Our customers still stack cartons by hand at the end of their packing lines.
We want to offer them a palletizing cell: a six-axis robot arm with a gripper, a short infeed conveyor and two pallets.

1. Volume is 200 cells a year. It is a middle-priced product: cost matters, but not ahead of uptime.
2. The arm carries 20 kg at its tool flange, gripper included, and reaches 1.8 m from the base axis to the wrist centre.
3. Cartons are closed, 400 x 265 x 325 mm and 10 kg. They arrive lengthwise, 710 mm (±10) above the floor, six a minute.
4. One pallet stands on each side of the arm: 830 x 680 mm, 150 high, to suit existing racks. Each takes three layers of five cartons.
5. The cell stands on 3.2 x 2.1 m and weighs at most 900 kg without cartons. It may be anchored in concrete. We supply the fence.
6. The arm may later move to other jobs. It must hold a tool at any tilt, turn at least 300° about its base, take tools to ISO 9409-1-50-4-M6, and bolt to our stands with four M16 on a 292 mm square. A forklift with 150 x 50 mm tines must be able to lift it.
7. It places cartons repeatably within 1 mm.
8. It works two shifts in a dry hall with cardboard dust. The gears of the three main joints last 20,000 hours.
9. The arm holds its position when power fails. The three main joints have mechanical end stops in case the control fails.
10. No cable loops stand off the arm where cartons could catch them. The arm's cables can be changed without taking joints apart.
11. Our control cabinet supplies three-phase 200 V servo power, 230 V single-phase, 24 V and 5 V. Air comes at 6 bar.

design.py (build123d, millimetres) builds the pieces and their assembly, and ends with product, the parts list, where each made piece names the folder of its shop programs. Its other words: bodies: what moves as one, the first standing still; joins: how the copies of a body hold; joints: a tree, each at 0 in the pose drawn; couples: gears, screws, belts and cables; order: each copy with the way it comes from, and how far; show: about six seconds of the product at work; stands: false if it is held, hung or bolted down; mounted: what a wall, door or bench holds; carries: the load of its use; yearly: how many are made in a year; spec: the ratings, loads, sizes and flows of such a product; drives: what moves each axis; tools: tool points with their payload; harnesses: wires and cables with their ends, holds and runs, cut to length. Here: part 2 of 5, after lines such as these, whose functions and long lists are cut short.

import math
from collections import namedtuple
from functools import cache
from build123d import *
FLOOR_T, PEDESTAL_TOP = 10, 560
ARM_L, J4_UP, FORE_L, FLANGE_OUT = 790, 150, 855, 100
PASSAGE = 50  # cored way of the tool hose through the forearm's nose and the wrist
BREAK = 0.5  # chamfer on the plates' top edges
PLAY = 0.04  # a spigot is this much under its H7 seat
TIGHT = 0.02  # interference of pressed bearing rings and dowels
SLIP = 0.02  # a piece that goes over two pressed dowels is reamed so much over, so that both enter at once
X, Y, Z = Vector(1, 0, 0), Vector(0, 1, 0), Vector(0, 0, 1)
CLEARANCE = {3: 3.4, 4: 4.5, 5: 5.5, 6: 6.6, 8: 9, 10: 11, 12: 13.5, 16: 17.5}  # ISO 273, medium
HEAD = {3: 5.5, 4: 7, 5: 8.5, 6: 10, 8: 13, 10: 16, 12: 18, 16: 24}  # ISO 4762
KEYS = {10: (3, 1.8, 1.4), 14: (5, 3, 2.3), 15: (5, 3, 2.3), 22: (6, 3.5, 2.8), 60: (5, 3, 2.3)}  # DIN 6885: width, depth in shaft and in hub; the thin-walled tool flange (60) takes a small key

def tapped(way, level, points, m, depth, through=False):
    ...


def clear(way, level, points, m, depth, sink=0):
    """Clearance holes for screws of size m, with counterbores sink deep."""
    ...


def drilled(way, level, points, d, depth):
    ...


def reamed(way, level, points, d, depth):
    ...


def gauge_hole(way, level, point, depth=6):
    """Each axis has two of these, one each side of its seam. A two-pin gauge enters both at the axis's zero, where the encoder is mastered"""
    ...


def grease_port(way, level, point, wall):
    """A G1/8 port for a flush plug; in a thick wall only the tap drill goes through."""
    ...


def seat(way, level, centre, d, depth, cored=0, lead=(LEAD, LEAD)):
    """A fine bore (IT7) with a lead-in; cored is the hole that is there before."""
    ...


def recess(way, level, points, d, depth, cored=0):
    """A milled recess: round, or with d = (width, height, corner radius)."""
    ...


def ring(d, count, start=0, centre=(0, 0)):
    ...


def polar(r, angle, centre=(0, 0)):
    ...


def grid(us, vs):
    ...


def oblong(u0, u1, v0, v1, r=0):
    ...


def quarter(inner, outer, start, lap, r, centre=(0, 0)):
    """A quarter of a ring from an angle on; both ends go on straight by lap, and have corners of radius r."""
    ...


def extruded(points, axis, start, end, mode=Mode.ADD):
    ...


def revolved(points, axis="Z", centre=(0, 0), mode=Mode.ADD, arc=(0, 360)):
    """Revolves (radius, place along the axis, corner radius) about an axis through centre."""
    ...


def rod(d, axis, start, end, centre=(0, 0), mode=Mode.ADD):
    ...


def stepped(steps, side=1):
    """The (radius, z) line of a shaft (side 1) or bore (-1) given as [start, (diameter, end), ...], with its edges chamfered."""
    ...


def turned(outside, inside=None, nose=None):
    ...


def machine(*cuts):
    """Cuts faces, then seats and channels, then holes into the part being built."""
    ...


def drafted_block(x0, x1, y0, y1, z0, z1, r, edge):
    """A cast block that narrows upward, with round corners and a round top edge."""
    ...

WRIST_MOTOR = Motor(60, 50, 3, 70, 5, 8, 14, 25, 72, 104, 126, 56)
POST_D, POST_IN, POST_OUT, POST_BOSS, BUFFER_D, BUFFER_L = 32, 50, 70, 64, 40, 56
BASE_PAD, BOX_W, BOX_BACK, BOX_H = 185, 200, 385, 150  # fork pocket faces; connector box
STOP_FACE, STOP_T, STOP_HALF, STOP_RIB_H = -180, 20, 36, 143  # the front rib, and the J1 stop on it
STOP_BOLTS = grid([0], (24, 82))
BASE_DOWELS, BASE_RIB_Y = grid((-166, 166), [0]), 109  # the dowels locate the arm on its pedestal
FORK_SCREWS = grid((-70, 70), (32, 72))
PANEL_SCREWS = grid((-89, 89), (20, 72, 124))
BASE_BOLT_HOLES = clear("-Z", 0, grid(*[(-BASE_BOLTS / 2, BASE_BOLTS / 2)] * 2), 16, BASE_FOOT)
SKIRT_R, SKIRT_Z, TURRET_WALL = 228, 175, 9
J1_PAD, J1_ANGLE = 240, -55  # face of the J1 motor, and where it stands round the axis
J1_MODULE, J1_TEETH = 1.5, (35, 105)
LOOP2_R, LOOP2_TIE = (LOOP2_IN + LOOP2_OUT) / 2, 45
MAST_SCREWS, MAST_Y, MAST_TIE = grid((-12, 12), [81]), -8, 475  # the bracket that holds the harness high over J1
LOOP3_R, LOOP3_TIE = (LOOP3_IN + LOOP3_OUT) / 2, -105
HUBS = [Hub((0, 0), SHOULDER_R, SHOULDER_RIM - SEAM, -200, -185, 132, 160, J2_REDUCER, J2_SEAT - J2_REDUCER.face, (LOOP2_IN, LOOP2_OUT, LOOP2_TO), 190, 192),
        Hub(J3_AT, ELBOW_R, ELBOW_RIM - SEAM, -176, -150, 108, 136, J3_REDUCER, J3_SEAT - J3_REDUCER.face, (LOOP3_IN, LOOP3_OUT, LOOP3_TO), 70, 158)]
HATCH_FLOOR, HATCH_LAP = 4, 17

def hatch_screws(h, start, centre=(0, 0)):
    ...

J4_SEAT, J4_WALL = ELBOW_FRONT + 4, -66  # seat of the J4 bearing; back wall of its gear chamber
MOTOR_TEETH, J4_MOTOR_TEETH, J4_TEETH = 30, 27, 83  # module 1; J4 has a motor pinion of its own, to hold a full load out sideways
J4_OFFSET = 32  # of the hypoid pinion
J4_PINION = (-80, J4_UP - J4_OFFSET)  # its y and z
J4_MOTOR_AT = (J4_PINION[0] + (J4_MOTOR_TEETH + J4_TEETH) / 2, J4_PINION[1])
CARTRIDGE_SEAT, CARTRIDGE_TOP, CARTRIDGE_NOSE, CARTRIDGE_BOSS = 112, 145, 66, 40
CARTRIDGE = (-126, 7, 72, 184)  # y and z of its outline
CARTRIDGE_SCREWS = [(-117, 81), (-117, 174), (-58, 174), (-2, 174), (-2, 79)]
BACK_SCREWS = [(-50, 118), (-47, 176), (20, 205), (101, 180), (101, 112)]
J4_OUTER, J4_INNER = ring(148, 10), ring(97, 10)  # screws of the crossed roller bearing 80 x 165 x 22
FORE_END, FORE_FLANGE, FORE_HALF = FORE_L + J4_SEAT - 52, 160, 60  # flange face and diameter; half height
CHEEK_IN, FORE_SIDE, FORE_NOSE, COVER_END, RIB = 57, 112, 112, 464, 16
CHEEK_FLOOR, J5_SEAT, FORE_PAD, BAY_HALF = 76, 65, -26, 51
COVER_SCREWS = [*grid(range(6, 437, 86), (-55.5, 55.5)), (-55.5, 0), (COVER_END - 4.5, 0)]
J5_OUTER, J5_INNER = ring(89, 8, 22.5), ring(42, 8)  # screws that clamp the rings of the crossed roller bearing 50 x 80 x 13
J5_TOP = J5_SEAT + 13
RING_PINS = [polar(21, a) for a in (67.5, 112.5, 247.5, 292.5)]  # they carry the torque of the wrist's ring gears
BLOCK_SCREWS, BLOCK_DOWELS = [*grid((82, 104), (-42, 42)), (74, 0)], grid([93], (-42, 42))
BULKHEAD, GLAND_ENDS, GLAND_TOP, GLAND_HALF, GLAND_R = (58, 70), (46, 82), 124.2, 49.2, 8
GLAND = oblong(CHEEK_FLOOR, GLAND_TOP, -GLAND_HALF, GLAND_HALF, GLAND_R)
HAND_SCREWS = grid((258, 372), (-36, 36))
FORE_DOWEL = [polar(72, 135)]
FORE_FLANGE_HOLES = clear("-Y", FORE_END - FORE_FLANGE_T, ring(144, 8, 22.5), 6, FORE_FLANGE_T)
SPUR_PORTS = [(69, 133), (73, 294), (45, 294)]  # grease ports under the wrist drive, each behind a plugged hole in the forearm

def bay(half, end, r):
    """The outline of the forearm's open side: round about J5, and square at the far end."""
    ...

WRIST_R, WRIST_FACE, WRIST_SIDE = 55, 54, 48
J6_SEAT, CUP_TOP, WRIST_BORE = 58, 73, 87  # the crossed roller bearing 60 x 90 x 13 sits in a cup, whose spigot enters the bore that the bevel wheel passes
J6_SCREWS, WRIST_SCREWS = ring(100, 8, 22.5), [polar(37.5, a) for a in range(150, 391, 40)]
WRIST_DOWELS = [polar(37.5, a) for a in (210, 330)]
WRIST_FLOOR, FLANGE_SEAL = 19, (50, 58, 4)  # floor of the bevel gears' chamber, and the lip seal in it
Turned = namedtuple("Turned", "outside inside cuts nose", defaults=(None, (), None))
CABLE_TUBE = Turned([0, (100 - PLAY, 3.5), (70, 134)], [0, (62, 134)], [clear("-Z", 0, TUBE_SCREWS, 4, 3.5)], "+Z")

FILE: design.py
J4_GEAR_SCREWS, J4_GEAR_PINS = ring(68, 8), ring(68, 2, 22.5)

# A gear maker cuts the hypoid pairs to these sizes. Ring: bore, boss, web, inner and outer diameter of the teeth, height. Pinion: z = 0 is its first bearing's face, stand from the ring's axis.
# Each ring is centred by its hub and screwed to it. Spring pins, driven last, take up the scatter between the two makers' holes and leave no play; at the peak torque those of J5, the most loaded, bear a quarter of their shear strength.
SPRING_PINS = {4: (0.8, 0.75, 0.48), 6: (1.2, 1.3, 0.72)}  # ISO 8752: wall, tapered ends and fitted slot
Hypoid = namedtuple("Hypoid", "bore boss web inner d height teeth starts module offset holes head head_l shank stand")
RING_BORE, HYPOID_OFFSET, BLOCK_FRONT = 34, 22, 50
J4_HYPOID = Hypoid(55, 1, 7, 94, 126, 15.5, 52, 2, 1.5, J4_OFFSET, [clear("+Z", 7, J4_GEAR_SCREWS, 5, 7), drilled("+Z", 7, J4_GEAR_PINS, 6, 7)], 24, 34, 77, CARTRIDGE_NOSE)
WRIST_HYPOID = Hypoid(RING_BORE, 4, 8.5, 68, 96, 11.2, 48, 2, 1.1, HYPOID_OFFSET, [clear("+Z", 8.5, J5_INNER, 4, 8.5), drilled("+Z", 8.5, RING_PINS, 4, 8.5)], 20, 25, 95, BLOCK_FRONT)
SHANK, COLLAR, SHANK_FILLET, PINION_KEY_L = 15, 22, 1, 14  # bending at the fillet, rated and peak: 113 and 239 MPa at J4, 133 and 221 at J5
SHIM = 0.5  # shims are picked at assembly: those behind the ring gears and the bevel pinion set the backlash, those under the hypoid pinions' heads the contact


def mounting(h):
    """From a ring gear's back to its pinion's axis."""
    return h.height + h.head / 2 - 2 * h.module


LAY_TEETH, LAY_WHEEL_TEETH, J5_TEETH, J6_TEETH = 19, 50, 38, 36  # module 1
J5_PINION = (J5_TOP + SHIM + mounting(WRIST_HYPOID), HYPOID_OFFSET)  # x, z of the shafts in the forearm
LAY_AT = (J5_PINION[0] - (LAY_TEETH + J5_TEETH) / 2, HYPOID_OFFSET)
MOTORS_AT = (LAY_AT[0], HYPOID_OFFSET - (MOTOR_TEETH + LAY_WHEEL_TEETH) / 2)
J6_PINION = (round(MOTORS_AT[0] + math.sqrt(((MOTOR_TEETH + J6_TEETH) / 2) ** 2 - (HYPOID_OFFSET + MOTORS_AT[1]) ** 2), 2), -HYPOID_OFFSET)
J6_RING_BACK = J6_PINION[0] + mounting(WRIST_HYPOID)
CARRIER_FACE, J4_SHOULDER = J6_RING_BACK - WRIST_HYPOID.web - SHIM, J4_PINION[0] - J4_SEAT - mounting(J4_HYPOID) - SHIM

J4_TUBE = Turned([-6, (80 - PLAY, 0), (108, 8), (80, J4_SHOULDER), (55, 124)], [-6, (48, 124)],
                 [clear("-Z", 0, J4_INNER, 5, 8), tapped("+Z", J4_SHOULDER, J4_GEAR_SCREWS, 5, 11), drilled("+Z", J4_SHOULDER, J4_GEAR_PINS, 6, 10)], "+Z")
J4_HUB = Turned([-6, (80 - PLAY, 0), (110, 18), (FORE_FLANGE, 30), (82 - PLAY, 34)], [-6, (70, 34)],
                [clear("+Z", 30, J4_INNER, 5, 30, 10), tapped("+Z", 30, FORE_FLANGE_HOLES.points, 6, 12, True), reamed("+Z", 30, FORE_DOWEL, 6 - TIGHT, 12), gauge_hole("-X", -FORE_FLANGE / 2, (0, 24))])
J4_SEAL_RING = Turned([-17, (172, 16)], [-17, (165.1, 0), (126, 4), (130, 16)], [clear("+Z", 16, J4_OUTER, 5, 16, 6), gauge_hole("-X", -86, (0, 5))])
NIP = 0.5  # a seal ring or gear stands this far off its own face, so that its screws clamp the bearing whatever the tolerances
THRUST_AT, NEEDLE_AT, HUB_END = 56, 77, 90  # the cross shaft's two bearings
WRIST_HUB = Turned([45.5, (62 - PLAY, WRIST_SIDE), (87, 55), (55, J5_SEAT), (50, J5_TOP - NIP), (RING_BORE - PLAY, HUB_END)], [45.5, (28 - TIGHT, NEEDLE_AT - 2), (24, NEEDLE_AT), (28 - TIGHT, HUB_END)],
                   [clear("+Z", 55, WRIST_SCREWS, 4, 7, 4), reamed("+Z", 55, WRIST_DOWELS, 6 + SLIP, 7), tapped("+Z", J5_TOP - NIP, J5_INNER, 4, 11.5), drilled("+Z", J5_TOP - NIP, RING_PINS, 4, 9)])
CLAMP_TOP = J5_TOP + 4
CLAMP_UNDER = CHEEK_FLOOR + 0.1  # the thin J5 clamp ring is ground to suit its bearing, for a gap of 0.05 to 0.1: its rim beds on the cheek before it can yield
J5_CLAMP_RING = Turned([CLAMP_UNDER, (99, CLAMP_TOP)], [CLAMP_UNDER, (80.1, J5_TOP), (73, CLAMP_TOP)], [clear("+Z", CLAMP_TOP, J5_OUTER, 4, CLAMP_TOP - CLAMP_UNDER)])
SINK_M4 = 9  # countersink for ISO 10642 M4
CROSS_KEYS, CROSS_KEY_L = (46, 104), 18  # two keys in each hardened hub: 90 MPa on their flanks at the rated torque
# Bevel pinion and bearings are pressed on at the bench, on m5. The gear carrier goes on inside the forearm, where nothing can back the shaft:
# it slides into mesh by hand, the end screw clamps it, and retaining compound fills its play.
CARRIER_PLAY = 0.02
CROSS_SHAFT = Turned([33, (20, 36), (15 + TIGHT / 2, HUB_END), (15 - CARRIER_PLAY, 116)], None, [tapped("+Z", 116, [(0, 0)], 5, 10), *[recess(way, s * 7.6, grid([0], CROSS_KEYS), (5, CROSS_KEY_L, 2.49), 3.1) for way, s in (("+X", 1), ("-X", -1))]])
GEAR_CARRIER = Turned([HUB_END, (21, HUB_END + 2), (28, CARRIER_FACE - 8), (52, CARRIER_FACE), (RING_BORE - PLAY, 117)], [HUB_END, (15, 117)],
                      [tapped("+Z", CARRIER_FACE, J5_INNER, 4, 8, True), drilled("+Z", CARRIER_FACE, RING_PINS, 4, 8)])
TOOL_SCREWS, TOOL_DOWEL = ring(78, 4, 45), [polar(39, 90)]  # the hollow flange's own pattern, round its bore
TOOL_FLANGE = Turned([9, (FLANGE_SEAL[0], WRIST_FLOOR + 0.5), (55.8, 34), (60 + TIGHT, 71), (70, 87), (90, FLANGE_OUT)], [9, (44, 26), (PASSAGE, 96), (56, FLANGE_OUT)],
                     [tapped("+Z", FLANGE_OUT, TOOL_SCREWS, 6, 13, True), reamed("+Z", FLANGE_OUT, TOOL_DOWEL, 6 - TIGHT, 13), recess("+X", 31, [(0, 46)], (5, 16, 2.49), 4), gauge_hole("+X", 45, (0, FLANGE_OUT - 6))], "-Z")
RING_GROOVE = (54.8, 21.4, 23)  # of the snap ring: diameter, from, to
GRIP_TOP, SPACER_FLANGE = 155, 10
ISO_SCREWS, ISO_DOWEL, ISO_PILOT = ring(50, 4, 45), [polar(25, 90)], 31.5  # the spacer's free face is a tool flange to ISO 9409-1-50-4-M6
TOOL_SPACER = Turned([FLANGE_OUT - 3, (56 - PLAY, FLANGE_OUT), (90, FLANGE_OUT + SPACER_FLANGE), (63, GRIP_TOP)], [FLANGE_OUT - 3, (PASSAGE, GRIP_TOP - 24), (26, GRIP_TOP - 6), (ISO_PILOT, GRIP_TOP)],
                     [clear("-Z", FLANGE_OUT, TOOL_SCREWS, 6, SPACER_FLANGE), reamed("-Z", FLANGE_OUT, TOOL_DOWEL, 6, SPACER_FLANGE), tapped("+Z", GRIP_TOP, ISO_SCREWS, 6, 18), reamed("+Z", GRIP_TOP, ISO_DOWEL, 6, 9)])
CENTRING_RING = Turned([GRIP_TOP - 5.5, (ISO_PILOT - PLAY, GRIP_TOP + 3)], [GRIP_TOP - 5.5, (26, GRIP_TOP + 3)])


def turned_piece(t):
    with BuildPart() as piece:
        turned(t.outside, t.inside, t.nose)
        if t.cuts:
            machine(*t.cuts)
    return piece.part


def keyway(bore, z0, z1, both=False):
    reach = bore / 2 + KEYS[bore][2]
    extruded(oblong(-reach * both, reach, -KEYS[bore][0] / 2, KEYS[bore][0] / 2), "Z", z0, z1, Mode.SUBTRACT)


def fitted_key(shaft, z0, z1):
    width, depth, _ = KEYS[shaft]
    extruded(oblong(-width / 2, width / 2, z0, z1, width / 2 - 0.01), "X", shaft / 2 - depth, shaft / 2 - depth + width)


def make_cable_tube():
    return turned_piece(CABLE_TUBE)


def make_j4_tube():
    return turned_piece(J4_TUBE)


def make_j4_hub():
    return turned_piece(J4_HUB)


def make_j4_seal_ring():
    return turned_piece(J4_SEAL_RING)


def make_wrist_hub():
    return turned_piece(WRIST_HUB)


def make_j5_clamp_ring():
    with BuildPart() as clamp:
        turned(*J5_CLAMP_RING[:2])
        with Locations(*[(x, y, J5_CLAMP_RING.cuts[0].level) for x, y in J5_OUTER]):
            CounterSinkHole(CLEARANCE[4] / 2, SINK_M4 / 2, counter_sink_angle=90)
    return clamp.part


def make_cross_shaft():
    return turned_piece(CROSS_SHAFT)


def make_gear_carrier():
    with BuildPart() as carrier:
        add(turned_piece(GEAR_CARRIER))
        keyway(15, 80, 120, both=True)
    return carrier.part


def make_tool_flange():
    with BuildPart() as flange:
        add(turned_piece(TOOL_FLANGE))
        revolved(oblong(RING_GROOVE[0] / 2, 30, *RING_GROOVE[1:]), mode=Mode.SUBTRACT)
    return flange.part


# Cup and seal ring clamp the J6 bearing's outer ring between like shoulders: 1070 mm2, or 45 MPa under the eight screws.
J6_BEARING_CUP = Turned([WRIST_FACE - 4, (WRIST_BORE - PLAY, WRIST_FACE), (2 * WRIST_R, CUP_TOP)], [WRIST_FACE - 4, (80, J6_SEAT), (90, CUP_TOP)], [clear("+Z", CUP_TOP, J6_SCREWS, 4, CUP_TOP - WRIST_FACE)])
J6_SEAL_RING = Turned([J6_SEAT + 13, (90 - PLAY, CUP_TOP + NIP), (2 * WRIST_R, 85)], [J6_SEAT + 13, (80, 77), (85, 85)], [clear("+Z", 85, J6_SCREWS, 4, 12, 4.5), gauge_hole("+X", WRIST_R, (0, 79))])


def make_j6_bearing_cup():
    return turned_piece(J6_BEARING_CUP)


def make_j6_seal_ring():
    return turned_piece(J6_SEAL_RING)


def make_tool_spacer():
    return turned_piece(TOOL_SPACER)


def make_centring_ring():
    return turned_piece(CENTRING_RING)


# ---------------------------------------------------------------- spur gears and the wrist drive
Gear = namedtuple("Gear", "module teeth width bore hub hub_l")  # the hub starts at z = 0, the teeth follow it
BACKLASH = 0.08
J1_PINION = Gear(J1_MODULE, J1_TEETH[0], 20, 22, 38, 18)
MOTOR_PINION = Gear(1, MOTOR_TEETH, 12, 14, 24, 10)
J4_MOTOR_PINION = MOTOR_PINION._replace(teeth=J4_MOTOR_TEETH)
J4_WHEEL = Gear(1, J4_TEETH, 11, SHANK, 24, 6)
J5_WHEEL, J6_WHEEL = J4_WHEEL._replace(teeth=J5_TEETH), J4_WHEEL._replace(teeth=J6_TEETH)
LAY_WHEEL = Gear(1, LAY_WHEEL_TEETH, 12, 10, 16, 7)
BLOCK_STEP, GEAR_FLOOR, FRONT_PLATE, REAR_PLATE, PLATE_T = 119, 122, 146, 308, 8
# Each hypoid pinion runs in two open 40 degree bearings, back to back. A lock nut draws wheel, inner rings and spacer up to the collar with 8 kN.
# The thrust is 1.8 kN at J4 and 2.7 kN at J5 at the rated torque, and 4.5 kN at most; the nut bears 34.
RACE, WHEEL_L, TAB_T, NUT_H = (SHANK, 35, 11), J4_WHEEL.hub_l + J4_WHEEL.width, 1, 5
SPAN = {"J4": CARTRIDGE_SEAT + PLATE_T - CARTRIDGE_NOSE, "J5": GEAR_FLOOR - BLOCK_FRONT, "J6": GEAR_FLOOR - BLOCK_FRONT}  # over both
SPACER_D, SPACER_BORE = 20, 15.5  # the spacer is ground to give the bearings their preload
DRIVE = (34, 124, -49, 49)  # x and z of block and plates
NOSE_END, CORD, CORD_GROOVE = 77, 2.5, (3.2, 1.9)  # the block's round-cornered nose; its O-ring, and the width and depth of the groove
CORD_AT = sum(BULKHEAD) / 2
DRIVE_SCREWS, PLATE_DOWELS, FOOT_SCREW = [(41, 42), (116, 43), (116, -43)], [(42, 20), (80, 44)], (116, 20)  # the first two screws and the dowels also hold the gear case's foot
WRIST_MOTOR_SCREWS = ring(WRIST_MOTOR.circle, 4, 45, MOTORS_AT)
LAY_SHAFT = Turned([GEAR_FLOOR + 6, (LAY_TEETH + 2, GEAR_FLOOR + 18), (15, FRONT_PLATE), (12 + TIGHT / 2, FRONT_PLATE + 7), (11.8, REAR_PLATE - 18), (10, REAR_PLATE + PLATE_T - 0.5)], None,
                   [tapped("+Z", REAR_PLATE + PLATE_T - 0.5, [(0, 0)], 4, 10), recess("+X", 5, [(0, REAR_PLATE - 10)], (3, 10, 1.49), 1.8)])
# Fresh grease enters the pinion block and the J4 cartridge at their spur gears, and goes on through the pinions' bearings to the hypoid gears' outlets. The gear case has its own inlet and outlet.
BLOCK_PORT, CASE_INLET, CASE_OUTLET = (grease_port("-Z", DRIVE[2], at, wall) for at, wall in zip(SPUR_PORTS, (16, 16, 60)))
CARTRIDGE_PORT = tapped("-Z", CARTRIDGE[2], [(132, -106)], 6, 16, True)
BLOCK_CUTS = [
    *[recess("+Y", FRONT_PLATE, [at], d, FRONT_PLATE - GEAR_FLOOR) for at, d in ((J5_PINION, J5_TEETH + 4), (J6_PINION, J6_TEETH + 4), (MOTORS_AT, MOTOR_TEETH + 5), (LAY_AT, LAY_TEETH + 7))],
    recess("+Y", FRONT_PLATE, [(LAY_AT[0], 4)], 16, FRONT_PLATE - GEAR_FLOOR),  # the grease's way from the J6 gears to those of J5
    drilled("-Y", BLOCK_FRONT, [J5_PINION, J6_PINION], 25, GEAR_FLOOR - BLOCK_FRONT),
    *[seat(way, level, p, RACE[1] - TIGHT, RACE[2]) for way, level in (("+Y", GEAR_FLOOR), ("-Y", BLOCK_FRONT)) for p in (J5_PINION, J6_PINION)],
    tapped("+Y", FRONT_PLATE, DRIVE_SCREWS, 5, 15), reamed("+Y", FRONT_PLATE, PLATE_DOWELS, 4 - TIGHT, 6), recess("+Y", FRONT_PLATE, WRIST_MOTOR_SCREWS[1:], 8, 2),  # room for the motor screws' tips
    clear("+X", DRIVE[1], BLOCK_SCREWS, 5, DRIVE[1] - CHEEK_FLOOR, 8), reamed("-X", CHEEK_FLOOR, BLOCK_DOWELS, 6 + SLIP, 8)]
MOTOR_SEAT = [seat("+Y", PLATE_T, MOTORS_AT, WRIST_MOTOR.pilot, PLATE_T), tapped("+Y", PLATE_T, WRIST_MOTOR_SCREWS, 5, PLATE_T, True)]
FRONT_PLATE_SHAPE = oblong(*DRIVE, 3)
LAY_WAY, LAY_LIP = 13, 1  # the lay shaft's passage; a lip behind its front bearing gives the gear case's foot a sealing land all round it
FRONT_PLATE_CUTS = [*MOTOR_SEAT, clear("+Y", PLATE_T, DRIVE_SCREWS, 5, PLATE_T), tapped("+Y", PLATE_T, [FOOT_SCREW], 5, PLATE_T, True),
                    reamed("+Y", PLATE_T, PLATE_DOWELS, 4 + SLIP, PLATE_T), drilled("-Y", 0, [LAY_AT], LAY_WAY, PLATE_T), seat("-Y", 0, LAY_AT, 24, PLATE_T - LAY_LIP, LAY_WAY)]
LAY_KEEPERS = ring(30, 2, 0, LAY_AT)  # two washers keep the rear bearing, which locates the lay shaft; the front one floats in its plain bore
# The gear case shuts in J5's first stage and the lay shaft. Its beam carries the J5 motor and leads its heat to the forearm at 0.5 K/W.
CASE_T, CASE_TOP, CASE_FOOT, CASE_BEAM = 26, 50, FRONT_PLATE + PLATE_T, (57, 100, 12.5)  # the beam's sides and underside
CASE_SCREWS, CASE_DOWELS, CASE_TIE = [(93, 44), (38, 19), (104, -43)], [(39, -24), (96, -3)], (262, 31)
FOOT_SHAPE = oblong(*DRIVE[:2], CASE_BEAM[2], DRIVE[3])
CASE_SHAPE = [(DRIVE[0], DRIVE[2], 3), (109, DRIVE[2], 3), (109, -38, 3), (CASE_BEAM[1], -29, 9), (CASE_BEAM[1], CASE_TOP), (CASE_BEAM[0], CASE_TOP), (DRIVE[0], 27, 3)]
CASE_CUTS = [recess("+Y", REAR_PLATE, [LAY_AT], LAY_WHEEL_TEETH + 3, CASE_T - 6), recess("+Y", REAR_PLATE, [MOTORS_AT], MOTOR_TEETH + 5, CASE_T - 2), recess("+Y", REAR_PLATE, WRIST_MOTOR_SCREWS, 8, 2),
             drilled("+Y", REAR_PLATE + 6 - CASE_T, [LAY_AT], LAY_WAY, REAR_PLATE + 6 - CASE_T - CASE_FOOT), tapped("+Y", REAR_PLATE, CASE_SCREWS, 4, 13), reamed("+Y", REAR_PLATE, CASE_DOWELS, 4 - TIGHT, 9),
             clear("-Y", CASE_FOOT, [*DRIVE_SCREWS[:2], FOOT_SCREW], 5, PLATE_T), reamed("-Y", CASE_FOOT, PLATE_DOWELS[:1], 4 + SLIP, PLATE_T), reamed("-Y", CASE_FOOT, PLATE_DOWELS[1:], 4 + SLIP, PLATE_T), tapped("+X", CASE_BEAM[1], [CASE_TIE], 4, 9)]
REAR_PLATE_CUTS = [*MOTOR_SEAT, drilled("+Y", PLATE_T, [LAY_AT], 19, PLATE_T), seat("+Y", PLATE_T, LAY_AT, 22 - TIGHT, 6, 19), tapped("+Y", PLATE_T, LAY_KEEPERS, 4, PLATE_T, True),
                   clear("+Y", PLATE_T, CASE_SCREWS, 4, PLATE_T), reamed("+Y", PLATE_T, CASE_DOWELS, 4 + SLIP, PLATE_T)]
J4_MOTOR_SCREWS = ring(WRIST_MOTOR.circle, 4, 45, J4_MOTOR_AT)
CARTRIDGE_CUTS = [
    recess("+X", CARTRIDGE_TOP, [J4_PINION], J4_TEETH + 4, CARTRIDGE_TOP - CARTRIDGE_SEAT - PLATE_T), recess("+X", CARTRIDGE_TOP, [J4_MOTOR_AT], MOTOR_TEETH + 6, CARTRIDGE_TOP - CARTRIDGE_SEAT),
    drilled("+X", CARTRIDGE_SEAT + PLATE_T, [J4_PINION], 25, SPAN["J4"]), clear("+X", CARTRIDGE_TOP, CARTRIDGE_SCREWS, 5, CARTRIDGE_TOP - CARTRIDGE_SEAT),
    *[seat(way, level, J4_PINION, RACE[1] - TIGHT, RACE[2]) for way, level in (("+X", CARTRIDGE_SEAT + PLATE_T), ("-X", CARTRIDGE_NOSE))],
    seat("-X", CARTRIDGE_SEAT, J4_MOTOR_AT, WRIST_MOTOR.pilot, 4), tapped("-X", CARTRIDGE_SEAT, J4_MOTOR_SCREWS[::3], 5, 10),
    tapped("-X", CARTRIDGE_SEAT, J4_MOTOR_SCREWS[1:3], 5, PLATE_T, True)]


def block_nose(inward=0):
    return oblong(CHEEK_FLOOR + inward, DRIVE[1] - inward, DRIVE[2] + inward, DRIVE[3] - inward, GLAND_R - inward)


def tooth_line(module, teeth, backlash=BACKLASH):
    """(radius, half angle) of an involute tooth at its root, up its flank and at its tip; pressure angle 20 degrees."""
    pitch = module * teeth / 2
    base, root, tip = pitch * math.cos(math.radians(20)), pitch - 1.25 * module, pitch + module
    involute = lambda r: math.sqrt(max(r / base, 1) ** 2 - 1) - math.acos(min(base / r, 1))
    half = lambda r: (math.pi * module / 2 - backlash) / (2 * pitch) + involute(pitch) - involute(r)
    low = max(base, root + 0.35 * module)
    return [(root, half(low) + 0.15 * module / root), *[(r, half(r)) for r in (low, (low + tip) / 2, tip)]]


def spur_teeth(module, teeth, z0, z1):
    line, edges = tooth_line(module, teeth), []
    at = lambda k, n, side: Vector(*polar(line[n][0], 360 * k / teeth + side * math.degrees(line[n][1])), z0)
    for k in range(teeth):
        edges += [Edge.make_line(at(k, 0, -1), at(k, 1, -1)), Edge.make_three_point_arc(*[at(k, n, -1) for n in (1, 2, 3)]), Edge.make_line(at(k, 3, -1), at(k, 3, 1)),
                  Edge.make_three_point_arc(*[at(k, n, 1) for n in (3, 2, 1)]), Edge.make_line(at(k, 1, 1), at(k, 0, 1)), Edge.make_line(at(k, 0, 1), at(k + 1, 0, -1))]
    extrude(Face(Wire(edges)), amount=z1 - z0, dir=Z)


def spur_gear(g):
    with BuildPart() as gear:
        spur_teeth(g.module, g.teeth, g.hub_l, g.hub_l + g.width)
        revolved([(0, 0), *stepped([0, (g.hub, g.hub_l + 1)]), (0, g.hub_l + 1)])
        revolved([(0, 0), *stepped([0, (g.bore, g.hub_l + g.width)], -1), (0, g.hub_l + g.width)], mode=Mode.SUBTRACT)
        keyway(g.bore, 0, g.hub_l + g.width)
    return gear.part


def make_j1_pinion():
    return spur_gear(J1_PINION)


def make_motor_pinion():
    return spur_gear(MOTOR_PINION)


def make_j4_motor_pinion():
    return spur_gear(J4_MOTOR_PINION)


def make_j4_wheel():
    return spur_gear(J4_WHEEL)


def make_j5_wheel():
    return spur_gear(J5_WHEEL)


def make_j6_wheel():
    return spur_gear(J6_WHEEL)


def make_lay_wheel():
    return spur_gear(LAY_WHEEL)


def make_lay_shaft():
    start, (_, end) = LAY_SHAFT.outside[:2]
    with BuildPart() as shaft:
        spur_teeth(1, LAY_TEETH, start, end)
        revolved([(0, end), *[p for p in stepped(LAY_SHAFT.outside) if p[1] >= end and p[0] < 8], (0, LAY_SHAFT.outside[-1][1])])
        machine(*LAY_SHAFT.cuts)
    return shaft.part


def spacer_ends(j):
    return RACE[2], SPAN[j] - RACE[2]


def pinion_spacer(j):
    with BuildPart() as spacer:
        rod(SPACER_D, "Z", *spacer_ends(j))
        rod(SPACER_BORE, "Z", *spacer_ends(j), mode=Mode.SUBTRACT)
    return spacer.part


def make_j4_pinion_spacer():
    return pinion_spacer("J4")


def make_wrist_pinion_spacer():
    return pinion_spacer("J5")


def make_gear_case():
    with BuildPart() as case:
        extruded(FOOT_SHAPE, "Y", CASE_FOOT, CASE_FOOT + PLATE_T)
        extruded(oblong(*CASE_BEAM, CASE_TOP), "Y", CASE_FOOT + PLATE_T, REAR_PLATE - CASE_T)
        extruded(CASE_SHAPE, "Y", REAR_PLATE - CASE_T, REAR_PLATE)
        machine(*CASE_CUTS, *CASE_INLET, *CASE_OUTLET)
    return case.part


def make_pinion_block():
    with BuildPart() as block:
        extruded(oblong(*DRIVE), "Y", BLOCK_STEP, FRONT_PLATE)
        extruded(oblong(CHEEK_FLOOR, *DRIVE[1:]), "Y", NOSE_END, BLOCK_STEP)
        extruded(block_nose(), "Y", CORD_AT + CORD_GROOVE[0] / 2, NOSE_END)
        extruded(block_nose(CORD_GROOVE[1]), "Y", *BULKHEAD)
        extruded(block_nose(), "Y", BLOCK_FRONT, CORD_AT - CORD_GROOVE[0] / 2)
        machine(*BLOCK_CUTS, *BLOCK_PORT)
    return block.part


def make_front_motor_plate():
    with BuildPart() as plate:
        extruded(FRONT_PLATE_SHAPE, "Y", 0, PLATE_T)
        machine(*FRONT_PLATE_CUTS)
    return plate.part


def make_rear_motor_plate():
    with BuildPart() as plate:
        extruded(CASE_SHAPE, "Y", 0, PLATE_T)
        machine(*REAR_PLATE_CUTS)
    return plate.part


def make_j4_cartridge():
    with BuildPart() as cartridge:
        extruded(oblong(*CARTRIDGE, 8), "X", CARTRIDGE_SEAT, CARTRIDGE_TOP)
        revolved([(0, CARTRIDGE_NOSE), *stepped([CARTRIDGE_NOSE, (CARTRIDGE_BOSS - PLAY, CARTRIDGE_SEAT + 1)]), (0, CARTRIDGE_SEAT + 1)], "X", J4_PINION)
        machine(*CARTRIDGE_CUTS, CARTRIDGE_PORT)
    return cartridge.part


# ---------------------------------------------------------------- covers and plates
Flat = namedtuple("Flat", "shape t cuts", defaults=((),))  # cut from sheet: its underside lies on z = 0
COVER_T, COVER_WALL, COVER_EDGE, COVER_SINK = 17, 4, 8, 8
COVER_SHAPE = bay(FORE_HALF, COVER_END, 14)
COVER_POCKETS = [bay(BAY_HALF - 1, BULKHEAD[0], 11), oblong(BULKHEAD[1], COVER_END - 13, 1 - BAY_HALF, BAY_HALF - 1, 11)]
COVER_CUTS = [  # the screw heads sit in notches of the rim
    recess("+X", FORE_SIDE + COVER_T, [(y, math.copysign(FORE_HALF, z)) for y, z in COVER_SCREWS if z], (9, 18, 4.49), COVER_SINK),
    recess("+X", FORE_SIDE + COVER_T, [(-FORE_HALF, 0), (COVER_END, 0)], (18, 9, 4.49), COVER_SINK), clear("+X", FORE_SIDE + COVER_T - COVER_SINK, COVER_SCREWS, 4, COVER_T - COVER_SINK)]
SHEET, BACK_T, PANEL_T = 3, 5, 6  # plain lids; elbow and hatch covers, and connector panel, which carry threads
SHOULDER_CAP, ELBOW_CAP = (Flat(h.cap, SHEET, [clear("+Z", SHEET, ring(h.cap - 14, 6), 4, SHEET), drilled("+Z", SHEET, [(0, 0)], 16, SHEET)]) for h in HUBS)
HatchCover = namedtuple("HatchCover", "shape tongue cuts")  # its tongue fills the hatch, so that the loop rolls on a level floor
HATCH_TIES = [[polar(r, h.tie - h.hatch + 45)] for h, r in zip(HUBS, (LOOP2_R, LOOP3_R))]
J2_HATCH_COVER, J3_HATCH_COVER = (HatchCover(quarter(h.cap / 2 + 1, h.loop[1] + 3, 45, HATCH_LAP, 9), quarter(h.loop[0] + 1.5, h.loop[1] - 1.5, 45, HATCH_LAP - 6.5, 8.5), [
    recess("+Z", BACK_T + HATCH_FLOOR, tie, 32, HATCH_FLOOR), clear("+Z", BACK_T, hatch_screws(h, 45), 4, BACK_T), tapped("+Z", BACK_T, tie, 4, BACK_T, True)]) for h, tie in zip(HUBS, HATCH_TIES))
CARTRIDGE_LID = Flat(oblong(*CARTRIDGE, 8), SHEET, [clear("+Z", SHEET, CARTRIDGE_SCREWS, 5, SHEET)])
HAND_COVER = Flat(oblong(252, 378, -43, 43, 8), SHEET, [clear("+Z", SHEET, HAND_SCREWS, 4, SHEET)])
GROMMET_AT, ELBOW_TIE, GENERATOR_AT = (67, 165), (-13, 128), (2, 176)  # the vacuum generator sits outside; its ports look in through a window
WRIST_TIE = (38, 146)  # the wrist harness starts here
GENERATOR_SCREWS = ring(68, 2, 0, GENERATOR_AT)
ELBOW_COVER = Flat([(-58, 102, 10), (109, 102, 10), (109, 212, 44), (-58, 212, 52)], BACK_T,
                   [clear("+Z", BACK_T, BACK_SCREWS, 4, BACK_T), drilled("+Z", BACK_T, [GROMMET_AT], 32, BACK_T), recess("+Z", BACK_T, [GENERATOR_AT], (56, 18, 6), BACK_T),
                    tapped("+Z", BACK_T, [ELBOW_TIE, WRIST_TIE, *GENERATOR_SCREWS], 4, BACK_T, True)])
POWER_AT, SIGNAL_AT, AIR_AT, BOARD_AT = (-24, 42), (54, 32), (56, 66), (0, 108)  # on the connector panel
BOARD_W, BOARD_H, BOARD_T, BOARD_LIFT = 130, 44, 1.6, 8
BOARD_HOLES = grid((-60, 60), (-17, 17))
POWER_SCREWS = grid((POWER_AT[0] - 41.5, POWER_AT[0] + 41.5), (POWER_AT[1] - 16, POWER_AT[1] + 16))  # heavy-duty housing, size 10 B
SIGNAL_SCREWS = ring(34, 4, 45, SIGNAL_AT)
BOARD_POSTS = [(x + BOARD_AT[0], z + BOARD_AT[1]) for x, z in BOARD_HOLES]
CONNECTOR_PANEL = Flat(oblong(-96, 96, 3, BOX_H - 3, 6), PANEL_T, [
    clear("+Z", PANEL_T, PANEL_SCREWS, 5, PANEL_T), recess("+Z", PANEL_T, [POWER_AT], (66, 36, 3), PANEL_T), drilled("+Z", PANEL_T, [SIGNAL_AT], 21, PANEL_T),
    tapped("+Z", PANEL_T, [AIR_AT], 9.73, PANEL_T, True), tapped("+Z", PANEL_T, POWER_SCREWS, 4, PANEL_T, True), tapped("+Z", PANEL_T, SIGNAL_SCREWS + BOARD_POSTS, 3, PANEL_T, True)])
J4_RING_SHIM, WRIST_RING_SHIM = (Flat(h.inner - 12, SHIM, [drilled("+Z", SHIM, [(0, 0)], h.bore + 0.2, SHIM), *[drilled("+Z", SHIM, c.points, c.d + 0.2, SHIM) for c in h.holes]]) for h in (J4_HYPOID, WRIST_HYPOID))
FORK_W, FORK_H, FORK_L, FORK_WALL = 220, 100, 300, 8
FORK_CUTS = [recess("+X", FORK_W / 2, [(0, 0)], (FORK_L - 36, FORK_H - 28, 11), FORK_WALL + 1), clear("-X", -FORK_W / 2, [(y, z - 52) for y, z in FORK_SCREWS], 10, FORK_WALL)]


def flat_piece(f):
    with BuildPart() as plate:
        if isinstance(f.shape, list):
            extruded(f.shape, "Z", 0, f.t)
        else:
            rod(f.shape, "Z", 0, f.t)
        if f.cuts:
            machine(*f.cuts)
    return plate.part


def box_tube(w, h, wall, axis, start, end):
    """Hollow section to EN 10210."""
    extruded(oblong(-w / 2, w / 2, -h / 2, h / 2, 1.5 * wall), axis, start, end)
    extruded(oblong(wall - w / 2, w / 2 - wall, wall - h / 2, h / 2 - wall, wall / 2), axis, start, end, Mode.SUBTRACT)

def make_forearm_cover():
    with BuildPart() as cover:
        extruded(COVER_SHAPE, "X", FORE_SIDE, FORE_SIDE + COVER_T)
        fillet(cover.edges().group_by(Axis.X)[-1], COVER_EDGE)
        for pocket in COVER_POCKETS:
            extruded(pocket, "X", FORE_SIDE, FORE_SIDE + COVER_T - COVER_WALL, Mode.SUBTRACT)
        extruded(GLAND, "Y", *GLAND_ENDS, Mode.SUBTRACT)
        machine(*COVER_CUTS)
    return cover.part


def make_shoulder_cap():
    return flat_piece(SHOULDER_CAP)


def make_elbow_cap():
    return flat_piece(ELBOW_CAP)


def hatch_cover(c):
    with BuildPart() as cover:
        extruded(c.shape, "Z", 0, BACK_T)
        extruded(c.tongue, "Z", BACK_T, BACK_T + HATCH_FLOOR)
        machine(*c.cuts)
    return cover.part


def make_j2_hatch_cover():
    return hatch_cover(J2_HATCH_COVER)


def make_j3_hatch_cover():
    return hatch_cover(J3_HATCH_COVER)


def make_cartridge_lid():
    return flat_piece(CARTRIDGE_LID)


def make_hand_hole_cover():
    return flat_piece(HAND_COVER)


def make_elbow_cover():
    return flat_piece(ELBOW_COVER)


def make_j4_ring_shim():
    return flat_piece(J4_RING_SHIM)


def make_wrist_ring_shim():
    return flat_piece(WRIST_RING_SHIM)


def make_connector_panel():
    return flat_piece(CONNECTOR_PANEL)


def make_encoder_board():
    return flat_piece(Flat(oblong(-BOARD_W / 2, BOARD_W / 2, -BOARD_H / 2, BOARD_H / 2), BOARD_T, [drilled("+Z", BOARD_T, BOARD_HOLES, 3.2, BOARD_T)]))


MAST_W, MAST_T, MAST_BEND, MAST_LEG = 40, 5, 10, 63.5
MAST_LINE = [(94, MAST_T / 2), (MAST_LEG, MAST_T / 2), (MAST_LEG, 135), (MAST_Y + MAST_T / 2, 215), (MAST_Y + MAST_T / 2, MAST_TIE - J1_PAD + 28)]  # y, z of the middle of the sheet
MAST_CUTS = [clear("+Z", MAST_T, MAST_SCREWS, 5, MAST_T), tapped("-Y", MAST_Y, [(0, MAST_TIE - J1_PAD + 12)], 4, MAST_T, True)]


def make_cable_mast():
    with BuildPart() as mast:
        with BuildSketch(Plane.YZ):
            with BuildLine():
                FilletPolyline(*MAST_LINE, radius=MAST_BEND + MAST_T / 2)
            trace(line_width=MAST_T)
        extrude(amount=MAST_W / 2, both=True)
        machine(*MAST_CUTS)
    return mast.part


# The turret's lug meets the tongue just past 170 degrees either way. The tongue yields at 33 kN, takes the stretched arm's 970 J in 31 degrees of bend, and is then replaced
STOP_SIDE = [(STOP_HALF, 4, 4), (STOP_HALF, 100, 6), (14, 100, 10), (14, SKIRT_Z - 3, 3)]
J1_STOP = Flat([(-STOP_HALF, 4, 4), *STOP_SIDE, *[(-x, z, r) for x, z, r in STOP_SIDE[:0:-1]]], STOP_T, [clear("+Z", STOP_T, STOP_BOLTS, 16, STOP_T)])


def make_j1_stop():
    return flat_piece(J1_STOP)


STOP_POST = Turned([-POST_IN, (POST_D + 0.05, POST_OUT)], None,  # pressed in, H7/s6; the groove lets the air out
                   [tapped("+Z", POST_OUT, [(0, 0)], 12, 20), recess("+X", POST_D / 2 + 0.2, [(0, -POST_IN / 2)], (4, POST_IN + 10, 1.99), 0.8)])


def make_stop_post():
    return turned_piece(STOP_POST)


def make_fork_pocket():
    with BuildPart() as pocket:
        box_tube(FORK_W, FORK_H, FORK_WALL, "Y", -FORK_L / 2, FORK_L / 2)
        machine(*FORK_CUTS)
    return pocket.part


# ---------------------------------------------------------------- vacuum gripper
GRIP_L, GRIP_W, GRIP_H, GRIP_GAP, GRIP_WAIST, FOAM_T = 300, 200, 35, 14, 100, 20
GRIP_EDGE = 8  # round top edge
GRIP_RIM, GRIP_ROOF = 10, 10


def waisted(x, y, gap, waist, r):
    """Two halves and the waist between them, all as half sizes."""
    side = [(-x, -y, 12), (-gap, -y, r), (-gap, -waist, 6.5), (gap, -waist, 6.5), (gap, -y, r), (x, -y, 12)]
    return side + [(-u, -v, corner) for u, v, corner in side]


GRIP_SHAPE = waisted(GRIP_L / 2, GRIP_W / 2, GRIP_GAP / 2, GRIP_WAIST / 2, 12)
CHAMBER = (GRIP_L / 2 - GRIP_RIM, GRIP_W / 2 - GRIP_RIM, 28, 9, 11)  # the mounting screws stay outside the vacuum
GRIP_SCREWS = grid((-130, -30, 30, 130), (-95, 95)) + grid((-145, 145), (-35, 35))
FOAM_X = (GRIP_L + GRIP_GAP) / 4
CELLS, CELL_SIZE = grid((-45, -15, 15, 45), (-68, -34, 0, 34, 68)), (22, 26, 6)  # 40 cells: 860 N at 0.4 bar
# An open cell leaks 4 l/min through its throttle: the generator holds 0.4 bar with 12 open, and 280 N with a whole pad open
THROTTLES, THROTTLE_D = [(s * (FOAM_X + x), y) for s in (-1, 1) for x, y in CELLS], 0.8
GRIP_CUTS = [seat("-Z", GRIP_TOP, (0, 0), ISO_PILOT, 3), tapped("-Z", GRIP_TOP + 3, [(0, 0)], 9.73, GRIP_ROOF - 3, True), clear("-Z", GRIP_TOP, ISO_SCREWS, 6, GRIP_ROOF), reamed("-Z", GRIP_TOP, ISO_DOWEL, 6 - TIGHT, 10),
             recess("+Z", GRIP_TOP + GRIP_H, ISO_SCREWS, 11, GRIP_H - GRIP_ROOF), tapped("+Z", GRIP_TOP + GRIP_H, GRIP_SCREWS, 4, 9)]
# A key reaches the captive mounting screws through plate and foam, so the gripper comes off with its foam on
SUCTION_PLATE = Flat(GRIP_SHAPE, SHEET, [clear("+Z", SHEET, GRIP_SCREWS, 4, SHEET), drilled("+Z", SHEET, THROTTLES, THROTTLE_D, SHEET), drilled("+Z", SHEET, ISO_SCREWS, 7, SHEET)])
FOAM_PAD = Flat(oblong(GRIP_GAP / 2 - FOAM_X, GRIP_L / 2 - FOAM_X, -GRIP_W / 2, GRIP_W / 2, 12), FOAM_T,
                [recess("+Z", FOAM_T, CELLS, CELL_SIZE, FOAM_T), drilled("+Z", FOAM_T, [(x - FOAM_X, y) for x, y in ISO_SCREWS if x > 0], 7, FOAM_T)])


def make_gripper_body():
    with BuildPart() as body:
        extruded(GRIP_SHAPE, "Z", GRIP_TOP, GRIP_TOP + GRIP_H)
        fillet(body.edges().group_by(Axis.Z)[0], GRIP_EDGE)
        extruded(waisted(*CHAMBER), "Z", GRIP_TOP + GRIP_ROOF, GRIP_TOP + GRIP_H, Mode.SUBTRACT)
        machine(*GRIP_CUTS)
    return body.part


def make_suction_plate():
    with BuildPart() as plate:
        add(flat_piece(SUCTION_PLATE))
        with Locations(*[(x, y, SHEET) for x, y in GRIP_SCREWS]):
            CounterSinkHole(CLEARANCE[4] / 2, SINK_M4 / 2, counter_sink_angle=90)
    return plate.part


def make_foam_pad():
    return flat_piece(FOAM_PAD)


# ---------------------------------------------------------------- pedestal, conveyor, pallets and floor plate
TUBE, TUBE_WALL, BEAM_WALL = 60, 4, 6  # the beams carry M6 threads
PEDESTAL_W, TOP_T, FOOT_T, LOW_RAIL = 380, 18, 10, 150  # the top plate is faced from 20 after welding
LEG_AT = (PEDESTAL_W - TUBE) / 2
PEDESTAL_LEG_L, PEDESTAL_RAIL_L = PEDESTAL_TOP - TOP_T - FLOOR_T - FOOT_T, PEDESTAL_W - 2 * TUBE
PEDESTAL_PLATE = Flat(oblong(*[-PEDESTAL_W / 2, PEDESTAL_W / 2] * 2, 6), TOP_T, [drilled("+Z", TOP_T, [(0, 0)], 200, TOP_T), tapped("+Z", TOP_T, BASE_BOLT_HOLES.points, 16, TOP_T, True), reamed("+Z", TOP_T, BASE_DOWELS, 12 - TIGHT, TOP_T)])
ANCHOR_OUT, FOOT_SCREW_OUT = 52, 92  # from the leg: an anchor into the hall's floor, and a screw into the floor plate
PEDESTAL_FOOT = Flat(oblong(-36, 115, -36, 36, 10), FOOT_T, [clear("+Z", FOOT_T, [(ANCHOR_OUT, 0)], 16, FOOT_T), clear("+Z", FOOT_T, [(FOOT_SCREW_OUT, 0)], 10, FOOT_T)])
BELT_X0, BELT_X1, BELT_Y, BELT_W, BEAM_Z, BEAM_H = -1320, 270, -1095, 410, 676, 80
BEAM_Y = (BELT_Y - (BELT_W - TUBE) / 2, BELT_Y + (BELT_W - TUBE) / 2)
BEAM_TOP, BELT_BACK = BEAM_Z + BEAM_H / 2, BELT_Y + BELT_W / 2
LEG_X, CROSS_Z, LONG_Z = (-1155, 15), (110, 482), 155
CONVEYOR_LEG_L, CROSS_RAIL_L, LONG_RAIL_L = BEAM_Z - BEAM_H / 2 - FLOOR_T - FOOT_T, BELT_W - 2 * TUBE, LEG_X[1] - LEG_X[0] - TUBE
EARTH_OUT = 86  # earth screw of the frame
CONVEYOR_FOOT = Flat(oblong(-36, 98, -36, 36, 6), FOOT_T, [clear("+Z", FOOT_T, [(66, 0)], 10, FOOT_T), tapped("+Z", FOOT_T, [(EARTH_OUT, 0)], 5, FOOT_T, True)])
GUSSET = Flat([(TUBE / 2, 0), (94, 0), (94, 6), (TUBE / 2 + 5, 95), (TUBE / 2, 95)], 6)
TAIL_X, HEAD_X, DRUM_D, DRUM_L, BAND_T, BAND_W = -1262, 205, 60, 282, 2, 280  # rollers and belt run 4 and 5 clear of the welded beams
BELT_TOP = BEAM_Z + DRUM_D / 2 + BAND_T
SLIDER_BED = Flat(oblong(TAIL_X + 40, HEAD_X - 36, -CROSS_RAIL_L / 2, CROSS_RAIL_L / 2), SHEET)
SLOT, AXLE_D, SHAFT_D, DRUM_BAR, DRUM_WALL = 16.5, 16, 15, 25, 3
CROWN = 0.4  # the drum's outer quarters taper by this much, so that the belt runs in the middle
GUIDE_H, ANGLE_W, ANGLE_T, STOP_X, STOP_H, STOP_L = 60, 40, 4, 222, 75, 196
CARTON_L, CARTON_W, CARTON_H = 400, 265, 325
GUIDE_L, GUIDE_IN = STOP_X - 2 - BELT_X0, (BELT_W - TUBE - CARTON_W) / 2 - 5  # the guides leave a carton 5 each side
GUIDE_MID, REAR_SHORT = BELT_X0 + GUIDE_L / 2, 60  # the rear guide starts this much later
GUIDE_SCREWS, STOP_SCREWS = [GUIDE_MID + x for x in (-660, -220, 220, 660)], (-15, 15)
BEARING_SCREWS, PLATE_SCREWS = grid([0], (-27, 27)), grid([-42], (-27, 27))
BEAM_CUTS = [
    recess("+Y", TUBE / 2, [(BELT_X0 + 25, 0)], (110, SLOT, 8), TUBE), recess("+Y", TUBE / 2, [(BELT_X1 - 24, 0)], (110, DRUM_BAR + 2, 8), TUBE),
    *[tapped(way, s * TUBE / 2, [(HEAD_X + x, z) for x, z in BEARING_SCREWS + PLATE_SCREWS], 6, BEAM_WALL, True) for way, s in (("+Y", 1), ("-Y", -1))],
    tapped("+Z", BEAM_H / 2, grid(GUIDE_SCREWS, [0]) + grid([STOP_X + 24], STOP_SCREWS), 6, BEAM_WALL, True)]
EYE_X, EYE_UP, EYE_SCREWS = STOP_X - 14, 36, grid([-22], (-7.5, 7.5))  # the sensor sees a carton's front through the rear guide, and the belt's run-on seats it on the end stops
GUIDE_HOLES = clear("-Z", 0, [(x - GUIDE_MID, GUIDE_IN) for x in GUIDE_SCREWS], 6, ANGLE_T)
EYE_HOLES = [drilled("-Y", 0, [(EYE_X - GUIDE_MID, EYE_UP)], 12, ANGLE_T), tapped("-Y", 0, [(EYE_X - GUIDE_MID + x, EYE_UP + z) for x, z in EYE_SCREWS], 3, ANGLE_T, True)]
STOP_HOLES = {side: clear("-Z", 0, [(side * (STOP_L - TUBE) / 2 + u, 24) for u in STOP_SCREWS], 6, ANGLE_T) for side in (-1, 1)}
TAKE_UP_PLATE = Flat(oblong(-TUBE / 2, TUBE / 2, -BEAM_H / 2, BEAM_H / 2, 6), 6, [clear("+Z", 6, [(0, 0)], 8, 6)])
DRUM_DISC = Turned([0, (DRUM_D - 2 * DRUM_WALL - 0.1, 8)], [0, (DRUM_BAR + 0.1, 8)])
PULLEY_Y, PULLEY_L, PULLEY_TEETH, DROP = BELT_BACK + 24, 28, 40, 125  # the gear motor hangs DROP under the drum
GEARMOTOR_SCREWS, GUARD_SCREWS = ring(85, 4, 45, (0, -DROP)), grid((-18, 18), [-DROP / 2])
MOTOR_BRACKET = Flat(oblong(-55, 55, -DROP - 46, BEAM_H / 2 + 14, 8), 6, [  # it closes the guard; its slots tighten the timing belt
    drilled("+Z", 6, [(0, 0), (0, -DROP)], DRUM_BAR + 2, 6), clear("+Z", 6, BEARING_SCREWS + PLATE_SCREWS, 6, 6), recess("+Z", 6, GEARMOTOR_SCREWS, (6.6, 14, 3.2), 6), tapped("+Z", 6, GUARD_SCREWS, 5, 6, True)])
DRUM_RACE, FLOAT = (SHAFT_D, 35, 14), 3  # self-aligning bearings: the rear one locates the drum, the front one floats this far both ways
JOURNALS = (-BELT_W / 2 - FLOAT, BELT_W / 2 + MOTOR_BRACKET.t)  # their shoulders
DRUM_SHAFT = Turned([JOURNALS[0] - DRUM_RACE[2], (SHAFT_D + TIGHT / 2, JOURNALS[0]), (19, JOURNALS[0] + 3), (DRUM_BAR, JOURNALS[1] - 3), (19, JOURNALS[1]), (SHAFT_D + TIGHT / 2, PULLEY_Y + PULLEY_L - BELT_Y)], None,
                    [recess("+X", SHAFT_D / 2 + 0.1, [(0, PULLEY_Y + 9 - BELT_Y)], (5, 16, 2.49), 3.1)])
BEARING_HOUSING, FLOATING_HOUSING = (Turned([0, (66, 4), (42, depth + 3)], [0, (DRUM_RACE[1], depth), (26, depth + 3)], [clear("+Z", 4, BEARING_SCREWS, 6, 4)]) for depth in (DRUM_RACE[2] + 0.1, DRUM_RACE[2] + 2 * FLOAT))
GUARD, GUARD_H, GUARD_WALL, GUARD_FOOT = (-55, 55, -BEAM_H / 2 - 14, DROP + 46), 52, 2.5, 4
GUARD_FILLET = GUARD_WALL / 2  # at the roots of its screw wells
PALLET_X, PALLET_Y, PALLET_L, PALLET_W, PALLET_H, DECK_T, RUNNER_W = 1035, -150, 830, 680, 150, 18, 75
RUNNER_X, RUNNER_SCREWS, DECK_SINK = (PALLET_L - RUNNER_W) / 2, (-270, 0, 270), 10
PALLET_DECK = Flat(oblong(-PALLET_L / 2, PALLET_L / 2, -PALLET_W / 2, PALLET_W / 2), DECK_T, [clear("+Z", DECK_T, grid((-RUNNER_X, RUNNER_X), RUNNER_SCREWS), 5, DECK_T)])
RUNNER_PILOTS = drilled("+Z", PALLET_H - DECK_T, grid([0], RUNNER_SCREWS), 3.3, 36)
ANCHORS, PEDESTAL_SCREWS = (grid((-LEG_AT - x, LEG_AT + x), (-LEG_AT, LEG_AT)) for x in (ANCHOR_OUT, FOOT_SCREW_OUT))
CONVEYOR_SCREWS = grid(LEG_X, (BEAM_Y[0] - 66, BEAM_Y[1] + 66))
FLOOR_PLATE = Flat(oblong(-1450, 1450, -1370, 200, 3), FLOOR_T, [clear("+Z", FLOOR_T, ANCHORS, 16, FLOOR_T), tapped("+Z", FLOOR_T, PEDESTAL_SCREWS + CONVEYOR_SCREWS, 10, FLOOR_T, True)])


def square_tube(length):
    with BuildPart() as tube:
        box_tube(TUBE, TUBE, TUBE_WALL, "Z", 0, length)
    return tube.part


def angle_bar(length, width, height, *holes, short=0):
    with BuildPart() as bar:
        extruded([(0, 0), (width, 0), (width, ANGLE_T), (ANGLE_T, ANGLE_T), (ANGLE_T, height), (0, height)], "X", short - length / 2, length / 2)
        machine(*holes)
    return bar.part


def make_floor_plate():
    with BuildPart() as plate:
        add(flat_piece(FLOOR_PLATE))
        chamfer(plate.faces().sort_by(Axis.Z)[-1].outer_wire().edges(), BREAK)
    return plate.part


def make_pedestal_plate():
    opening, *holes = PEDESTAL_PLATE.cuts
    with BuildPart() as plate:
        add(flat_piece(PEDESTAL_PLATE._replace(cuts=[opening])))
        chamfer(plate.edges().group_by(Axis.Z)[-1], BREAK)
        machine(*holes)
    return plate.part


def make_pedestal_leg():
    return square_tube(PEDESTAL_LEG_L)


def make_pedestal_rail():
    return square_tube(PEDESTAL_RAIL_L)


def make_pedestal_foot():
    return flat_piece(PEDESTAL_FOOT)


def make_conveyor_beam():
    with BuildPart() as beam:
        box_tube(TUBE, BEAM_H, BEAM_WALL, "X", BELT_X0, BELT_X1)
        machine(*BEAM_CUTS)
    return beam.part


def make_conveyor_leg():
    return square_tube(CONVEYOR_LEG_L)


def make_cross_rail():
    return square_tube(CROSS_RAIL_L)


def make_long_rail():
    return square_tube(LONG_RAIL_L)


def make_conveyor_foot():
    return flat_piece(CONVEYOR_FOOT)


def make_gusset():
    return flat_piece(GUSSET)


def make_slider_bed():
    return flat_piece(SLIDER_BED)


def make_front_guide():
    return angle_bar(GUIDE_L, GUIDE_H, GUIDE_H, GUIDE_HOLES)


def make_rear_guide():
    return angle_bar(GUIDE_L, GUIDE_H, GUIDE_H, GUIDE_HOLES, *EYE_HOLES, short=REAR_SHORT)


def make_front_end_stop():
    return angle_bar(STOP_L, ANGLE_W, STOP_H, STOP_HOLES[1])


def make_rear_end_stop():
    return angle_bar(STOP_L, ANGLE_W, STOP_H, STOP_HOLES[-1])


def make_take_up_plate():
    return flat_piece(TAKE_UP_PLATE)


def make_motor_bracket():
    return flat_piece(MOTOR_BRACKET)


def make_drum_shell():
    with BuildPart() as shell:
        half = [(DRUM_D / 2, DRUM_L / 4), (DRUM_D / 2 - CROWN, DRUM_L / 2), (DRUM_D / 2 - DRUM_WALL, DRUM_L / 2)]
        revolved(half + [(r, -z) for r, z in half[::-1]])
    return shell.part


def make_drum_disc():
    return turned_piece(DRUM_DISC)


def make_drum_shaft():
    return turned_piece(DRUM_SHAFT)


def make_bearing_housing():
    return turned_piece(BEARING_HOUSING)


def make_floating_housing():
    return turned_piece(FLOATING_HOUSING)


def make_belt_guard():
    x0, x1, y0, y1 = GUARD
    ceiling = GUARD_H - GUARD_WALL
    with BuildPart() as guard:
        for wall, mode in ((0, Mode.ADD), (GUARD_WALL, Mode.SUBTRACT)):
            add(drafted_block(x0 + wall, x1 - wall, y0 + wall, y1 - wall, 0, GUARD_H - wall, 16 - wall, 6 - wall), mode=mode)
        for x, y in GUARD_SCREWS:  # screw wells
            revolved([(0, 0), (7, 0), (8, ceiling, GUARD_FILLET), (11, ceiling), (11, GUARD_H), (0, GUARD_H)], "Z", (x, -y))
            revolved([(0, 0), (CLEARANCE[5] / 2, 0), (CLEARANCE[5] / 2, GUARD_FOOT), (5, GUARD_FOOT, GUARD_FILLET / 2), (6, GUARD_H, GUARD_FILLET + GUARD_WALL), (11, GUARD_H), (0, GUARD_H + 1)], "Z", (x, -y), Mode.SUBTRACT)
    return guard.part


def make_pallet_deck():
    with BuildPart() as deck:
        extruded(PALLET_DECK.shape, "Z", 0, DECK_T)
        with Locations(*[(x, y, DECK_T) for x, y in PALLET_DECK.cuts[0].points]):
            CounterSinkHole(CLEARANCE[5] / 2, DECK_SINK / 2, counter_sink_angle=90)
    return deck.part


def make_pallet_runner():
    with BuildPart() as runner:
        extruded(oblong(-RUNNER_W / 2, RUNNER_W / 2, 0, PALLET_H - DECK_T), "Y", -PALLET_W / 2, PALLET_W / 2)
        r, top, floor = RUNNER_PILOTS.d / 2, RUNNER_PILOTS.level, RUNNER_PILOTS.level - RUNNER_PILOTS.depth
        for p in RUNNER_PILOTS.points:
            revolved([(0, top), (r, top), (r, floor), (0, floor - 0.6 * r)], "Z", p, Mode.SUBTRACT)
    return runner.part


def make_carton():
    with BuildPart() as carton:
        Box(CARTON_L, CARTON_W, CARTON_H, align=(Align.CENTER, Align.CENTER, Align.MIN))
    return carton.part


@cache
def make_screw(name):
    """ISO4762, ISO7380, ISO10642, ISO4026 or WOOD, such as "ISO4762 M8x30"."""
    kind, size = name.split()
    m, length = (int(v) for v in size.lstrip("M").split("x"))
    r, button = m / 2, {3: 5.7, 4: 7.6, 5: 9.5, 6: 10.5, 8: 14}.get(m, 0) / 2
    head = {"ISO4762": [(r, 0), (HEAD[m] / 2, 0), (HEAD[m] / 2, 0.9 * m), (0.45 * HEAD[m], m)], "ISO7380": [(r, 0), (button, 0), (button, 0.08 * m), (0.9 * button, 0.22 * m), (0.42 * button, 0.55 * m)],
            "ISO10642": [(r, -0.62 * m), (1.12 * m, 0)], "WOOD": [(r, -r), (m, 0)]}.get(kind, [(r, 0)])
    with BuildPart() as screw:
        revolved([(0, -length), (r - 0.5, -length), (r, 0.5 - length), *head, (0, head[-1][1])])
        with BuildSketch(Plane.XY.offset(head[-1][1])):
            RegularPolygon((0.39 if kind == "ISO4762" else 0.28) * m, 6, major_radius=False)
        extrude(amount=-0.42 * m, mode=Mode.SUBTRACT)
    return screw.part


def make_washer(bore, d, t):
    with BuildPart() as washer:
        revolved(oblong(bore / 2, d / 2, 0, t))
    return washer.part


def make_dowel(d, length):
    return turned_piece(Turned([0, (d, length)]))


def make_spring_pin(d, length):
    """As it sits in its hole: it runs down -z, and the slot faces -y."""
    wall, taper, slot = SPRING_PINS[d]
    with BuildPart() as pin:
        with Locations((0, 0, -length / 2)):
            Cylinder(d / 2, length)
            chamfer(pin.edges().filter_by(GeomType.CIRCLE), taper, wall / 2)
            Cylinder(d / 2 - wall, length, mode=Mode.SUBTRACT)
        with Locations((0, -d / 2, -length / 2)):
            Box(slot, d, length, mode=Mode.SUBTRACT)
    return pin.part


def make_key(width, length):
    with BuildPart() as key:
        extruded(oblong(-width / 2, width / 2, -length / 2, length / 2, width / 2 - 0.01), "X", 0, width)
    return key.part


def make_o_ring(bore, cord):
    with BuildPart() as seal:
        Torus((bore + cord) / 2, cord / 2)
    return seal.part


def make_lip_seal(shaft, d, w):
    """DIN 3760 A, open toward +z; lip and rubber jacket are drawn free, 0.3 into the shaft and 0.1 into the bore."""
    r, h = shaft / 2 - 0.3, (d - shaft) / 2 + 0.4
    case = [(0.93, 0), (1, 0.1), (1, 0.9), (0.93, 1), (0.72, 1), (0.72, 0.28)]
    lip = [(0.3, 0.28), (0.4, 0.6), (0.36, 0.9), (0.23, 0.95), (0, 0.72), (0.2, 0.28), (0.22, 0)]
    with BuildPart() as seal:
        revolved([(r + a * h, b * w) for a, b in case + lip])
    return seal.part


def make_bearing_ring(bore, d, width, inner, share=0.32):
    """One ring of a ball or needle bearing; share is how much of the section turns with the shaft."""
    split = bore + share * (d - bore)
    return make_washer(bore, split, width) if inner else make_washer(split + 0.1, d, width)
